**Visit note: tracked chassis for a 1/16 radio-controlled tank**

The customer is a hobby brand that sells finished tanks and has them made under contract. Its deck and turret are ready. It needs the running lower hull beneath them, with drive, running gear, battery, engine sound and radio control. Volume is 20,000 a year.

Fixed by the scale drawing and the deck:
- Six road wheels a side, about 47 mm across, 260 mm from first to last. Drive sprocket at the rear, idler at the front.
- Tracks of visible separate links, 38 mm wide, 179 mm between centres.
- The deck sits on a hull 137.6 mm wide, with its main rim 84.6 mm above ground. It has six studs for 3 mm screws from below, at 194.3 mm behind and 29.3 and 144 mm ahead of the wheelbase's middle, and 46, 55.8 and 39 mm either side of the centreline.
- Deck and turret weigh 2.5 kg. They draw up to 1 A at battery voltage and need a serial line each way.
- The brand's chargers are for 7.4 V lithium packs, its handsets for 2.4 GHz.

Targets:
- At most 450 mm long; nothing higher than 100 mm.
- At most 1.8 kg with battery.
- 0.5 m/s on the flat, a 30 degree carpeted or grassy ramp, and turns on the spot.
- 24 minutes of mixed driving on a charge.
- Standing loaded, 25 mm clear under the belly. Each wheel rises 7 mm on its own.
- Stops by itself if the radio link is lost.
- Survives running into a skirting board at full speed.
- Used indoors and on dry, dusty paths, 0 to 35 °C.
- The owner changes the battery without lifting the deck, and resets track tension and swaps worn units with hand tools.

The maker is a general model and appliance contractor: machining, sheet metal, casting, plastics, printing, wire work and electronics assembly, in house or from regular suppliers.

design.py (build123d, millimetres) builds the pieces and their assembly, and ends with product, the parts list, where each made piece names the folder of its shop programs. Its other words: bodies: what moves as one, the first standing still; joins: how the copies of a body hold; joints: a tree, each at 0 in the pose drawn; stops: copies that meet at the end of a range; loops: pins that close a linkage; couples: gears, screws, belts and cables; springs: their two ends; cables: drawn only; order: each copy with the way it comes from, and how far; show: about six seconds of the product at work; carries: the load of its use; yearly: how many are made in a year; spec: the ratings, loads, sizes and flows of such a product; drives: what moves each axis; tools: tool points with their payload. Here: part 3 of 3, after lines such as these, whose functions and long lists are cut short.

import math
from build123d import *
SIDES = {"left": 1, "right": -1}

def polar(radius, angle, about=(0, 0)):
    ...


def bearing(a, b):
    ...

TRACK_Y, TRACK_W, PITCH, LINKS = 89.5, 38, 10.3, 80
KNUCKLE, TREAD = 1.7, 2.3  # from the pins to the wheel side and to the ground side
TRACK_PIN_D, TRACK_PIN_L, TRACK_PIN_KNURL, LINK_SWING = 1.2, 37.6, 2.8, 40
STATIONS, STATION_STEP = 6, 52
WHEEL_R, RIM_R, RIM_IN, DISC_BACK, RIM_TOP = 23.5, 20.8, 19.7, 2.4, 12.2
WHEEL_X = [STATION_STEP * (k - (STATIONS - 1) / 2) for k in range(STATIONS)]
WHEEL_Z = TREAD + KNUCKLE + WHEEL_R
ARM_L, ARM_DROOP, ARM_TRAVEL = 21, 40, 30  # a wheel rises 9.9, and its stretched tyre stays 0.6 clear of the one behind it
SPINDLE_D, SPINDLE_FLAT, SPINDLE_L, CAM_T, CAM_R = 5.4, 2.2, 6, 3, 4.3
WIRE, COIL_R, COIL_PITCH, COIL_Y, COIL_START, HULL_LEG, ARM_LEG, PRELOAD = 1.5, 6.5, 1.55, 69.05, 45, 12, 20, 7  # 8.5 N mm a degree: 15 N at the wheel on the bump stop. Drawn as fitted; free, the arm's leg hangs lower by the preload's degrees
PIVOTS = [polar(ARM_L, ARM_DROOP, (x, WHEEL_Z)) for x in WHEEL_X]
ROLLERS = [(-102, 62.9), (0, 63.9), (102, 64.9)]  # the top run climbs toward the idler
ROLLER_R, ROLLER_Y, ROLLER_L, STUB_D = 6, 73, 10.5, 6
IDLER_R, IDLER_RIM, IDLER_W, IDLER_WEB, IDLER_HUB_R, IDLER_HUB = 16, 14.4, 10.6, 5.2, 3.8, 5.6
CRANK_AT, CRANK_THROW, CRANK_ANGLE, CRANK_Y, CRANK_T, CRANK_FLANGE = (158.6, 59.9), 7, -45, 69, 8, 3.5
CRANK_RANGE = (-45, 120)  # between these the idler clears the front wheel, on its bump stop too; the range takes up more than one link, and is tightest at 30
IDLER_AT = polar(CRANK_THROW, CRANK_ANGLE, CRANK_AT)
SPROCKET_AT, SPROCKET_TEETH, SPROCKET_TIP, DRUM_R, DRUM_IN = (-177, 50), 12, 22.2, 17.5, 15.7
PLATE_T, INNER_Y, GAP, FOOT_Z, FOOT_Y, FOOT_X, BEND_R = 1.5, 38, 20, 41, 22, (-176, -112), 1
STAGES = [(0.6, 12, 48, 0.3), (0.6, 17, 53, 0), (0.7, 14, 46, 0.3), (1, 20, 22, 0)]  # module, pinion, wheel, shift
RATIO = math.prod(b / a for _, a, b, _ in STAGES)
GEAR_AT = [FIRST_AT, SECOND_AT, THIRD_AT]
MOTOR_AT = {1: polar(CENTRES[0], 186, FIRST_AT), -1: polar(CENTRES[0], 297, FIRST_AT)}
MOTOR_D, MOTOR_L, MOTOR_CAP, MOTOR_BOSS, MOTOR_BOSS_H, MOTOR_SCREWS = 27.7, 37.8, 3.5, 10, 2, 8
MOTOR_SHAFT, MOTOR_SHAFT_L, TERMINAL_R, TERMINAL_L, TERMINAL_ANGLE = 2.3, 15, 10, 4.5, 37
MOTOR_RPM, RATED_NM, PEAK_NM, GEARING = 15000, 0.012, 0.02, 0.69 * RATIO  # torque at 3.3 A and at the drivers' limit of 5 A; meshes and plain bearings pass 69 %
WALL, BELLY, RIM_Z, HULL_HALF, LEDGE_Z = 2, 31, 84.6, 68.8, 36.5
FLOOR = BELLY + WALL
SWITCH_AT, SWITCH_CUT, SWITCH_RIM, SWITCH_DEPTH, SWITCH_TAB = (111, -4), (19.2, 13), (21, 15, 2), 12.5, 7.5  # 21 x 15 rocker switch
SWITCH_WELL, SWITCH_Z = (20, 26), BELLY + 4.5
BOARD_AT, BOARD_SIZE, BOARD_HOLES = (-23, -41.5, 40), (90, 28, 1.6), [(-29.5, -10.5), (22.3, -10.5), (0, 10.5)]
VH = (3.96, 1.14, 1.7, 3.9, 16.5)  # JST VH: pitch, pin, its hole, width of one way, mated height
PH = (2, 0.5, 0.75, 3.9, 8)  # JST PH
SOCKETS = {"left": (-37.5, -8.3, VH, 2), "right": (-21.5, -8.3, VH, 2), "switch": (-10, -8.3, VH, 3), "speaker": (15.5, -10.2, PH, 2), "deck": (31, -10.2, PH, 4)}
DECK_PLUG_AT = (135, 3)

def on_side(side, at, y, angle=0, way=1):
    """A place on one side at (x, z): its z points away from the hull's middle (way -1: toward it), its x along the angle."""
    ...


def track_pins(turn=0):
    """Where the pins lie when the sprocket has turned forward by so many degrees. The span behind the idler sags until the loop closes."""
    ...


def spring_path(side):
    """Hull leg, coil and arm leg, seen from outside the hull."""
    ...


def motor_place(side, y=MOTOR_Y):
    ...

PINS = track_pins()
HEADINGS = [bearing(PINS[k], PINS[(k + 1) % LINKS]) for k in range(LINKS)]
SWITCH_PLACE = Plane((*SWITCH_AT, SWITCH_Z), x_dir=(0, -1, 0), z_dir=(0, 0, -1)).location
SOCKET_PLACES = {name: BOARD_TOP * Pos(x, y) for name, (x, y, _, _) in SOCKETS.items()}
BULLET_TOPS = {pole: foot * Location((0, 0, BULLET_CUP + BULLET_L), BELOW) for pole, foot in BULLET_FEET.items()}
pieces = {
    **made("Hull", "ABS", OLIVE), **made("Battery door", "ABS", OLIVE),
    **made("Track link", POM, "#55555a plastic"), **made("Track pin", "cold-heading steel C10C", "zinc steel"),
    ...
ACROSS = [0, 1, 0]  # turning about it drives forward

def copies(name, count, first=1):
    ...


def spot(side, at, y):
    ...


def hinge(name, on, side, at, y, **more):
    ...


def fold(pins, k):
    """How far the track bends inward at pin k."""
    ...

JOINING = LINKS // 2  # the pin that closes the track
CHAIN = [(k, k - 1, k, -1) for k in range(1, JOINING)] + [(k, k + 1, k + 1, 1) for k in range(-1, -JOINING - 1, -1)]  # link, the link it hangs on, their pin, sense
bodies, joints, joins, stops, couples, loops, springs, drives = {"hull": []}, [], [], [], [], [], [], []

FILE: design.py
for n, (name, side) in enumerate(SIDES.items(), 1):
    # gear train
    train = [f"{name} motor", f"{name} first gear", f"{name} second gear", f"{name} third gear", f"{name} sprocket"]
    wheels = [f"{gear}-{n}" for gear in ("Pinion", "First gear", "Second gear", "Third gear", "Output gear")]
    for body, wheel, at in zip(train, wheels, [MOTOR_AT[side], *GEAR_AT, SPROCKET_AT]):
        bodies[body] = [wheel]
        joints.append(hinge(body, "hull", side, at, INNER_Y + GAP / 2))
    bodies[train[0]] += [f"Motor shaft-{n}"]
    shaft_copy = f"{name.title()} output shaft-1"
    bodies[train[4]] += [shaft_copy, *[f"{piece}-{n}" for piece in ("Shaft clip", "Inner sprocket", "Outer sprocket", "Sprocket screw")]]
    couples += [{"follows": train[k], "drive": train[k + 1], "ratio": -STAGES[k][2] / STAGES[k][1], "between": wheels[k:k + 2]} for k in (3, 2, 1, 0)]
    drives.append({"joint": train[4], "by": [f"Motor can-{n}", f"Motor shaft-{n}"], "rated": round(RATED_NM * GEARING, 2), "peak": round(PEAK_NM * GEARING, 2), "speed": round(6 * MOTOR_RPM / RATIO)})
    joins += [[f"Pinion-{n}", f"Motor shaft-{n}", "press"], [f"Output gear-{n}", shaft_copy, "press"], [f"Shaft clip-{n}", shaft_copy, "snap"],
              [f"Shaft cap-{n}", f"{name.title()} plate-1", "press"], [f"Shaft bush-{n}", f"Outer plate-{n}", "press"],
              *[[bush, f"{name.title()} plate-1" if k < 3 else f"Outer plate-{n}", "press"] for k, bush in enumerate(copies("Pin bush", 6, 6 * n - 5))]]
    # wheel stations
    for k, (x, pivot) in enumerate(zip(WHEEL_X, PIVOTS), 1):
        m, arm, wheel = STATIONS * (n - 1) + k, f"{name} arm {k}", f"{name} wheel {k}"
        bodies[arm] = [f"{piece}-{m}" for piece in ("Swing arm", "Arm spindle", "Arm screw", "Axle", "Axle washer", "Axle screw")]
        bodies[wheel] = [f"Outer wheel-{m}", f"Inner wheel-{m}", *copies("Tyre", 2, 2 * m - 1)]
        joints += [hinge(arm, "hull", side, pivot, HULL_HALF, range=[0, ARM_TRAVEL]), hinge(wheel, arm, side, (x, WHEEL_Z), TRACK_Y)]
        stops += [{"joint": arm, "at": at, "between": [f"{piece}-{m}", "Hull-1"]} for at, piece in ((0, "Arm spindle"), (ARM_TRAVEL, "Swing arm"))]
        joins += [[f"Axle-{m}", f"Swing arm-{m}", "press"], [f"Inner wheel-{m}", f"Outer wheel-{m}", "glue"]]
        joins += [[f"Tyre-{2 * m - 1}", f"Outer wheel-{m}", "press"], [f"Tyre-{2 * m}", f"Inner wheel-{m}", "press"]]  # stretched on over the bead
        path, place = spring_path(side), on_side(side, pivot, COIL_Y)
        springs.append({"copy": f"{name.title()} spring-{k}", "from": ["hull", list((place * Pos(path[0] @ 0)).position)], "to": [arm, list((place * Pos(path[2] @ 1)).position)]})
    for k, at in enumerate(ROLLERS, 1):
        bodies[f"{name} roller {k}"] = [f"Return roller-{3 * (n - 1) + k}"]
        joints.append(hinge(f"{name} roller {k}", "hull", side, at, ROLLER_Y + ROLLER_L / 2))
    # Idler and its crank. The screw, reached through the idler's spokes, can come right out; its range is only what frees the teeth
    m = 2 * STATIONS + n
    bodies[f"{name} crank screw"] = [f"Crank screw-{n}"]
    bodies[f"{name} crank"] = [f"Idler crank-{n}", f"Axle-{m}", f"Axle washer-{m}", f"Axle screw-{m}"]
    bodies[f"{name} idler"] = copies("Idler half", 2, 2 * n - 1)
    joints += [{**hinge(f"{name} crank screw", "hull", side, CRANK_AT, CRANK_Y), "type": "screw", "axis": [0, side, 0], "pitch": 1.3, "range": [0, 270]},
               {**hinge(f"{name} crank", "hull", side, CRANK_AT, CRANK_Y), "type": "turn-slide", "axis": [0, side, 0], "range": {"slide": [0, 0.8], "turn": sorted(side * (CRANK_ANGLE - end) for end in CRANK_RANGE)},
                "after": {f"{name} crank screw": 270, f"{name} crank.slide": 0.8}, "holds_by": [f"Idler crank-{n}", "Hull-1"]},
               hinge(f"{name} idler", f"{name} crank", side, IDLER_AT, TRACK_Y)]
    joins += [[f"Axle-{m}", f"Idler crank-{n}", "press"], [*copies("Idler half", 2, 2 * n - 1), "glue"]]
    links = [f"{name} link {k}" for k in range(1, LINKS + 1)]
    for body, link_copy, pin_copy in zip(links, *[copies(piece, LINKS, LINKS * (n - 1) + 1) for piece in ("Track link", "Track pin")]):
        bodies[body] = [link_copy, pin_copy]
        joins.append([pin_copy, link_copy, "press"])
    joints.append(hinge(links[0], train[4], side, PINS[1], TRACK_Y, limp=True, range=[-LINK_SWING, 0]))
    joints += [hinge(links[k], links[on], side, PINS[pin], TRACK_Y, limp=True, range=sorted(way * (end - fold(PINS, pin)) for end in (-LINK_SWING, LINK_SWING))) for k, on, pin, way in CHAIN]
    loops.append({"between": links[JOINING - 1:JOINING + 1], "at": spot(side, PINS[JOINING], TRACK_Y), "axis": ACROSS})

bodies["switch"] = ["Switch rocker-1"]
joints.append({"name": "switch", "type": "hinge", "on": "hull", "moves": "switch", "at": [*SWITCH_AT, SWITCH_Z - SWITCH_RIM[2] / 2], "axis": list(SWITCH_PLACE.y_axis.direction), "range": [0, 20]})
joins += [["Switch housing-1", "Hull-1", "snap"], ["Foam pad-1", "Hull-1", "glue"], ["Speaker grille-1", "Speaker cup-1", "glue"], ["Speaker gasket-1", "Speaker grille-1", "glue"],
          ["Battery connector-1", "Battery door-1", "rests"], ["Deck plug-2", "Hull-1", "rests"], *[[insert_copy, "Hull-1", "press"] for insert_copy in copies("Door insert", 2)]]
PLUGGED = [("Power socket-1", "Power plug-1", "snap"), ("Power socket-2", "Power plug-2", "snap"), ("Switch socket-1", "Switch plug-1", "snap"), ("Signal socket-1", "Signal plug-1", "press"),
           ("Deck socket-1", "Deck plug-1", "press"), ("Bullet pin-1", "Bullet socket-2", "press"), ("Bullet socket-1", "Bullet pin-2", "press")]  # the small plugs hold by their contacts' friction
for socket, plug, hold in PLUGGED:
    joins += [[socket, "Control board-1", "solder"], [plug, socket, hold]]
for chip, sink in zip(copies("Motor driver", 2), copies("Driver sink", 2)):
    joins += [[chip, "Control board-1", "solder"], [sink, chip, "glue"]]
joins += [[sensor, "Control board-1", "solder"] for sensor in copies("Driver sensor", 2)]


STEP, STEPS = 7.5, 18
SHAPES = [track_pins(k * STEP) for k in range(STEPS + 1)]


def running(name, step):
    """One side's sprocket, links, wheels, rollers and idler when its track has run so many steps."""
    pins, turn = SHAPES[step], step * STEP
    rolled = math.degrees(turn / 360 * SPROCKET_TEETH * PITCH)
    pose = {"sprocket": turn, "link 1": min(0, (HEADINGS[0] - bearing(*pins[:2]) - turn + 180) % 360 - 180), "idler": rolled / (IDLER_R + KNUCKLE),
            **{f"link {k % LINKS + 1}": way * (fold(pins, pin) - fold(PINS, pin)) for k, _, pin, way in CHAIN},
            **{f"wheel {k + 1}": rolled / WHEEL_R for k in range(STATIONS)}, **{f"roller {k + 1}": rolled / ROLLER_R for k in range(len(ROLLERS))}}
    return {f"{name} {joint}": round(value, 4) for joint, value in pose.items()}


def drive(left, right):
    return [{"move": {**running("left", a), **running("right", b)}, "seconds": 0.9 / STEPS, "steady": True} for a, b in zip(left, right)]


def bump(stations):
    return {"move": {f"{name} arm {k}": ARM_TRAVEL * (k in stations) for name in SIDES for k in range(1, STATIONS + 1)}, "seconds": 0.3}


AHEAD, ASTERN, STILL = range(1, STEPS + 1), range(STEPS - 1, -1, -1), [STEPS] * STEPS
show = [*drive(AHEAD, AHEAD), *map(bump, ((5, 6), (3, 4), (1, 2), ())),
        *drive(ASTERN, STILL), *drive(AHEAD, ASTERN), *drive(STILL, AHEAD), *drive(ASTERN, ASTERN)]


def put(names, way=None, travel=30, **more):
    return {"put": [names] if isinstance(names, str) else names, **({"from": list(way), "travel": travel} if way else {}), **more}


ABOVE, BENEATH = (0, 0, 1), (0, 0, -1)
order = [put("Hull-1"), put(copies("Door insert", 2), BENEATH, 15)]
for n, (name, side) in enumerate(SIDES.items(), 1):
    out, inward, one = (0, side, 0), (0, -side, 0), lambda piece: f"{piece}-{n}"
    six = lambda piece: copies(piece, STATIONS, STATIONS * (n - 1) + 1)
    three = lambda piece: copies(piece, 3, 3 * n - 2)
    for k, m in enumerate(range(STATIONS * (n - 1) + 1, STATIONS * n + 1), 1):  # the arm goes in hanging 5 degrees lower and is raised to take its spindle; it stays in its bore while one hand holds the spindle and the other drives the screw
        order += [put(f"{name.title()} spring-{k}", out), {"group": f"{name} arm {k}", "steps": [put(f"Swing arm-{m}"), put(f"Axle-{m}", out, 15)]}, put(f"@{name} arm {k}", out),
                  put(f"Arm spindle-{m}", path=[[0, -side * (SPINDLE_L + 1.5), 0], [0, 0, 55]]), put(f"Arm screw-{m}", out),
                  {"group": f"{name} wheel {k}", "steps": [put(f"Outer wheel-{m}"), put(f"Tyre-{2 * m - 1}", out, 15), put(f"Inner wheel-{m}", inward, 15), put(f"Tyre-{2 * m}", inward, 15)]}]
    order += [*[put(f"@{name} wheel {k}", out) for k in range(1, STATIONS + 1)], put(six("Axle washer"), out), put(six("Axle screw"), out),
              put(three("Return roller"), out), put(three("Roller washer"), out), put(three("Roller screw"), out),
              {"group": f"{name} crank", "steps": [put(one("Idler crank")), put(f"Axle-{2 * STATIONS + n}", out, 15)]}, put(f"@{name} crank", out), put(one("Crank screw"), out),
              {"group": f"{name} idler", "steps": [put(f"Idler half-{2 * n - 1}"), put(f"Idler half-{2 * n}", inward, 15)]}, put(f"@{name} idler", out),
              put(f"Axle washer-{2 * STATIONS + n}", out), put(f"Axle screw-{2 * STATIONS + n}", out)]
    order += [
        {"group": f"{name} motor", "steps": [put([one(f"Motor {part}") for part in ("can", "end cap", "terminals", "capacitors", "shaft")]), put(one("Pinion"), out, 12),
                                             put(one("Motor plate"), out, 20), put(copies("Motor screw", 2, 2 * n - 1), out, 20)]},
        {"group": f"{name} shaft", "steps": [put(f"{name.title()} output shaft-1"), put(one("Shaft clip"), (polar(1, 120)[0], 0, polar(1, 120)[1]), 12), put(one("Output gear"), inward, 25)]},
        {"group": f"{name} outer plate", "steps": [put(one("Outer plate")), put([*copies("Pin bush", 3, 6 * n - 2), one("Shaft bush")], inward, 10)]},
        {"group": f"{name} gearbox", "steps": [
            put(f"{name.title()} plate-1"), put([*copies("Pin bush", 3, 6 * n - 5), one("Shaft cap")], out, 10), put(three("Gear pin"), out, 10),
            *([put(f"@{name} shaft", out), put(one("First gear"), out), put(one("Third gear"), out), put(one("Second gear"), out)] if side > 0 else
              [put(one("Second gear"), out), put(one("First gear"), out), put(one("Third gear"), out), put(f"@{name} shaft", out)]),
            put(f"@{name} motor", inward, 20), put(["Ear screw-1", "Ear screw-2"] if side > 0 else "Ear screw-3", inward, 45),
            put(three("Post"), out, 25), put(three("Inner post screw"), inward, 45), put(f"@{name} outer plate", out, 40), put(three("Outer post screw"), out)]},
        put(f"@{name} gearbox", path=[[0, -side * 26.5, 0], [3, 0, 3], [55, 0, 5], [0, 0, 60]]), put(three("Foot screw"), BENEATH),
        put(one("Inner sprocket"), out), put(one("Outer sprocket"), out), put(one("Sprocket screw"), out)]
    runs = {}
    for k, link_copy in enumerate(copies("Track link", LINKS, LINKS * (n - 1) + 1)):
        runs.setdefault((k % 2, round(HEADINGS[k] / 10) * 10 - 90), []).append(link_copy)
    order += [put(names, (polar(1, angle)[0], 0, polar(1, angle)[1]), 12) for (_, angle), names in sorted(runs.items())]
    order += [put(copies("Track pin", LINKS, LINKS * (n - 1) + 1), out, TRACK_W + 2)]
order += [put(["Switch housing-1", "Switch rocker-1"], BENEATH),
          {"group": "board", "steps": [put("Control board-1"), put([*copies("Motor driver", 2), *copies("Driver sensor", 2), *[socket for socket, _, _ in PLUGGED]], ABOVE, 10), put(copies("Driver sink", 2), ABOVE, 15)]},
          put("@board", ABOVE, 50), put(copies("Board screw", len(BOARD_HOLES)), ABOVE, 50), put([plug for _, plug, _ in PLUGGED], ABOVE, 45), put(["Foam pad-1", "Deck plug-2"], ABOVE, 55),
          {"group": "speaker", "steps": [put("Speaker cup-1"), put(["Speaker basket-1", "Speaker cone-1", "Speaker gasket-1"], ABOVE), put("Speaker grille-1", ABOVE)]},
          put("@speaker", ABOVE, 45), put("Cup screw-1", BENEATH),
          put("Battery connector-1", BENEATH, 55), put("Battery-1", BENEATH, 55), put("Battery door-1", BENEATH, 45), put(copies("Door screw", 2), BENEATH, 45)]

RED, DARK, MAIN, HEAVY, THIN = "#e0404e plastic", "black plastic", 2.2, 1.8, 1  # 16, 18 and 26 AWG

def lead(colour, d, *points):
    """A wire through these points, each passed in the direction from the one before to the one after."""
    points = [Vector(point) for point in points]
    ways = [(after - before).normalized() for before, after in zip(points[:1] + points, points[1:] + points[-1:])]
    return {"d": d, "finish": colour, "through": [["hull", [round(v, 2) for v in point], [round(v, 3) for v in way]] for point, way in zip(points, ways)]}


def twisted(*points, lay=20):
    """A red and a black thin wire, laid round each other along these points."""
    path = Edge.make_spline([Vector(point) for point in points])
    count = round(4 * path.length / lay)
    frames = [path.location_at(k / count, frame_method=FrameMethod.CORRECTED) for k in range(count + 1)]
    return [lead(colour, THIN, *[(frame * Pos(*polar(0.55 * THIN, 90 * k + turn))).position for k, frame in enumerate(frames)]) for colour, turn in ((RED, 0), (DARK, 180))]


def arch(top, reach, aside=0):
    """The last points of a wire that bends down into a plug from so far ahead of it (behind, if negative) and so far aside."""
    x, y, z = top.position
    return [(x + reach * (1 - u), y + aside * (1 - u), z + math.hypot(reach, aside) * v) for u, v in (polar(1, angle) for angle in (90, 67.5, 45, 22.5, 0))]


def into(socket, pin):
    """Into the rear (pin -1) or front (1) way of a VH plug; the motors' wires come from behind."""
    way, top = -1 if socket in SIDES else 1, SOCKET_PLACES[socket] * Pos(pin * VH[0] * (SOCKETS[socket][3] - 1) / 2, -1, VH[4])
    return arch(top, way * (6.5 - way * pin), {"left": 0, "right": 2.4, "switch": -4.5}[socket])


def terminal(side, angle):
    return (motor_place(side) * Pos(*polar(TERMINAL_R, TERMINAL_ANGLE + angle), 1 - MOTOR_L - TERMINAL_L)).position


def small_plug(socket):
    x, y, z = (SOCKET_PLACES[socket] * Pos(0, 0, PH[4])).position
    return [(x, y + 4.5 - u, z + v) for u, v in (polar(4.5, angle) for angle in (90, 60, 30, 0))]


def deck_wire(colour, way):
    """One of the four wires of the upper hull's lead; way: -1.5 to 1.5 across it."""
    wide, close = way * PH[0], way * 1.2 * THIN
    return lead(colour, THIN, (DECK_PLUG_AT[0] + wide, DECK_PLUG_AT[1] - PH[4], FLOOR + 1.7), (135 + wide, -9, 36), (134 + close, -17, 46), (136 + close, -28, 53.5), (135 + close, -42 - close / 2, 50), (122, -52 - close, 43),
                (90, -52.5 - close, 41.5), (45, -46 - close, 43), (22, -38 - close, 48), (10.5 + close, -41 - close, 53), *[(x + wide, y, z) for x, y, z in small_plug("deck")])


# Supply: 2S lithium-ion pack, 7.4 V, 20 A -> XT30, 15 A -> 16 AWG -> bullets J1 and J2, 20 A -> 15 A fuse F1 -> MOSFET Q1 -> the board's 7.4 V rail, 12 A at most.
# The rocker switch, by J3, carries only Q1's gate current; off, it cuts everything.
# 7.4 V rail: left motor from driver U4 by J4, right motor from U5 by J5; each 3.3 A rated and chopped at 5 A by the driver itself; 18 AWG, JST VH, 10 A.
# The drivers (DRV8874) set their own dead time, and short the motor as a brake whenever it isn't driven.
# Speaker, 8 ohm, 0.2 A, from amplifier U3 by J6. Upper hull by J7: 1 A through the 1.5 A fuse F2, ground, and a serial line each way for turret, gun and lights. Both 26 AWG, JST PH.
# 3.3 V rail, 0.5 A (0.3 A from the pack), from step-down converter U2: 2.4 GHz radio and controller U1. It brakes both motors if the radio is lost, if one stays at its limit for 2 s,
# or if the pack falls to 6.4 V off load (it adds back the drop that the drivers' measured current causes).
# It reads a thermistor by each driver: when either reaches 70 degrees C it holds both motors to 2.8 A, and at 90 it brakes them.
# It also holds them to 2.8 A, for 10 s, when a thermistor's reading plus 15 K for each watt its driver loses (from the measured current, averaged over 2 s) reaches 121.
# There are no mechanical brakes, encoders or fans.
cables = [
    lead(RED, MAIN, (72, 22, 52.5), (62, 22.5, 53), (53.5, 23.5, 53.5), (48, 24.5, 49.5), (46.5, 25, 42.5), (46.5, 22, 37.5), (46, 17, 35.3), (46, 14.5, 35.2)),
    lead(DARK, MAIN, (72, 19.5, 52.5), (62, 18, 55.5), (54, 18, 58), (47, 22, 55.5), (44.5, 24.5, 49.5), (44.5, 23, 44), (45.5, 18.5, 40.8), (46, 14.5, 40.2)),
    lead(RED, MAIN, (46, -6.5, 35.2), (46, -9, 35.5), (46, -17, 37.5), (46, -22.5, 45), (48.5, -23, 54), (51.3, -22.5, 60.5), (51.7, -22.5, 65), (53, -25, 73), (58.5, -30, 77), (68, -35, 77), (71.5, -38, 70), (66.5, -38.5, 63),
         (49.5, -37.5, 61.5), (32, -37, 62.5), (17, -44, 62), (6, -52, 62.5), (-5, -56, 63.5), *arch(BULLET_TOPS["plus"], 7.5, -3)),
    lead(DARK, MAIN, (46, -6.5, 40.2), (46, -9.5, 40), (46, -15, 42), (47, -19, 48), (50.5, -20, 55), (53.8, -21.2, 60.5), (54.3, -21.5, 65.5), (55, -23.5, 75), (60.5, -27.5, 79), (68, -31.5, 77), (70, -34, 69.5), (64.5, -34.5, 62.5),
         (50, -34.5, 60.5), (32, -35, 60), (16.5, -41.5, 59), (4, -50, 62.5), *arch(BULLET_TOPS["minus"], 8)),
    lead(RED, HEAVY, (111.4, -4, 54.5), (114, -6, 58), (118, -12.5, 62.5), (124, -21, 63), (129, -30, 59), (130, -39, 53), (120, -48, 47), (90, -49, 46), (45, -47, 50), (22, -50, 55), (8, -59, 60), (-15, -61, 66), *into("switch", -1)),
    lead(DARK, HEAVY, (111.4, -11, 54.5), (114, -14, 56.5), (116, -19, 58.5), (117.5, -25.5, 58), (117, -35.5, 51.5), (109, -44, 46), (90, -46.5, 45.5), (46, -44.5, 48.5), (21, -47.5, 54), (6, -57.5, 57), (-14, -62, 63), *into("switch", 1)),
    lead(RED, HEAVY, terminal(1, 0), (-123.5, -8.5, 75.5), (-115, -11, 77.5), (-108, -15.5, 75), (-100, -23, 69.5), (-97, -33.5, 58), (-88, -43.5, 55), (-79, -51, 62.5), *into("left", -1)),
    lead(DARK, HEAVY, terminal(1, 180), (-137, -10, 75), (-123.5, -11.5, 78), (-111.5, -16.5, 76), (-102, -21.5, 68), (-95, -32, 59), (-88, -43.5, 58), (-77, -50.5, 65), *into("left", 1)),
    lead(RED, HEAVY, terminal(-1, 180), (-107, 8.5, 63), (-110, 5, 71), (-109, -2.5, 74.5), (-103.5, -14, 71), (-95.5, -24, 60.5), (-88, -36, 51.5), (-75, -42.5, 53.5), (-61, -44.5, 62), *into("right", -1)),
    lead(DARK, HEAVY, terminal(-1, 0), (-122.5, 7, 65), (-117, 3, 72), (-111, -4, 73.5), (-105, -15, 70.5), (-97, -26, 61), (-89, -37, 54), (-75, -43, 56.5), (-60.5, -46, 64.5), *into("right", 1)),
    *twisted((-27, 22.6, 65), (-25.5, 16, 65.8), (-24, 9.5, 66.8), (-19, 2.5, 60), (-5, -3, 50), (7, -14, 44.5), (6, -26, 45), (-12, -31, 48), (-34, -25, 43), (-46.5, -17.5, 38), (-57, -9, 37), (-66, -5, 37), (-72, -12, 38),
             (-74, -22, 40), (-72, -33, 51), (-64, -39, 57), (-40, -40, 57), (-12, -39, 54), *small_plug("speaker")),
    *[deck_wire(colour, k - 1.5) for k, colour in enumerate((RED, DARK, DARK, RED))]]

PAYLOAD_KG = 2.5  # upper hull and turret; they bear on the rim and the six bosses, and are taken at their middle
spec = {"size": [402, 217, 89], "grams": 1550, "volts": 7.4, "run_hours": 0.4,
        "loads": [{"joint": motor["joint"], "newton_metres": motor["peak"]} for motor in drives]}
product = {"name": "Tracked chassis of a 1/16 radio-controlled tank", "yearly": 20000, "pieces": pieces, "bodies": bodies, "joins": joins, "joints": joints, "stops": stops, "loops": loops,
           "couples": couples, "springs": springs, "drives": drives, "cables": cables, "order": order, "show": show, "spec": spec,
           "tools": [{"on": "Hull-1", "at": [0, 0, RIM_Z], "payload_kg": PAYLOAD_KG}], "carries": [{"on": ["Hull-1"], "newtons": 10 * PAYLOAD_KG}]}
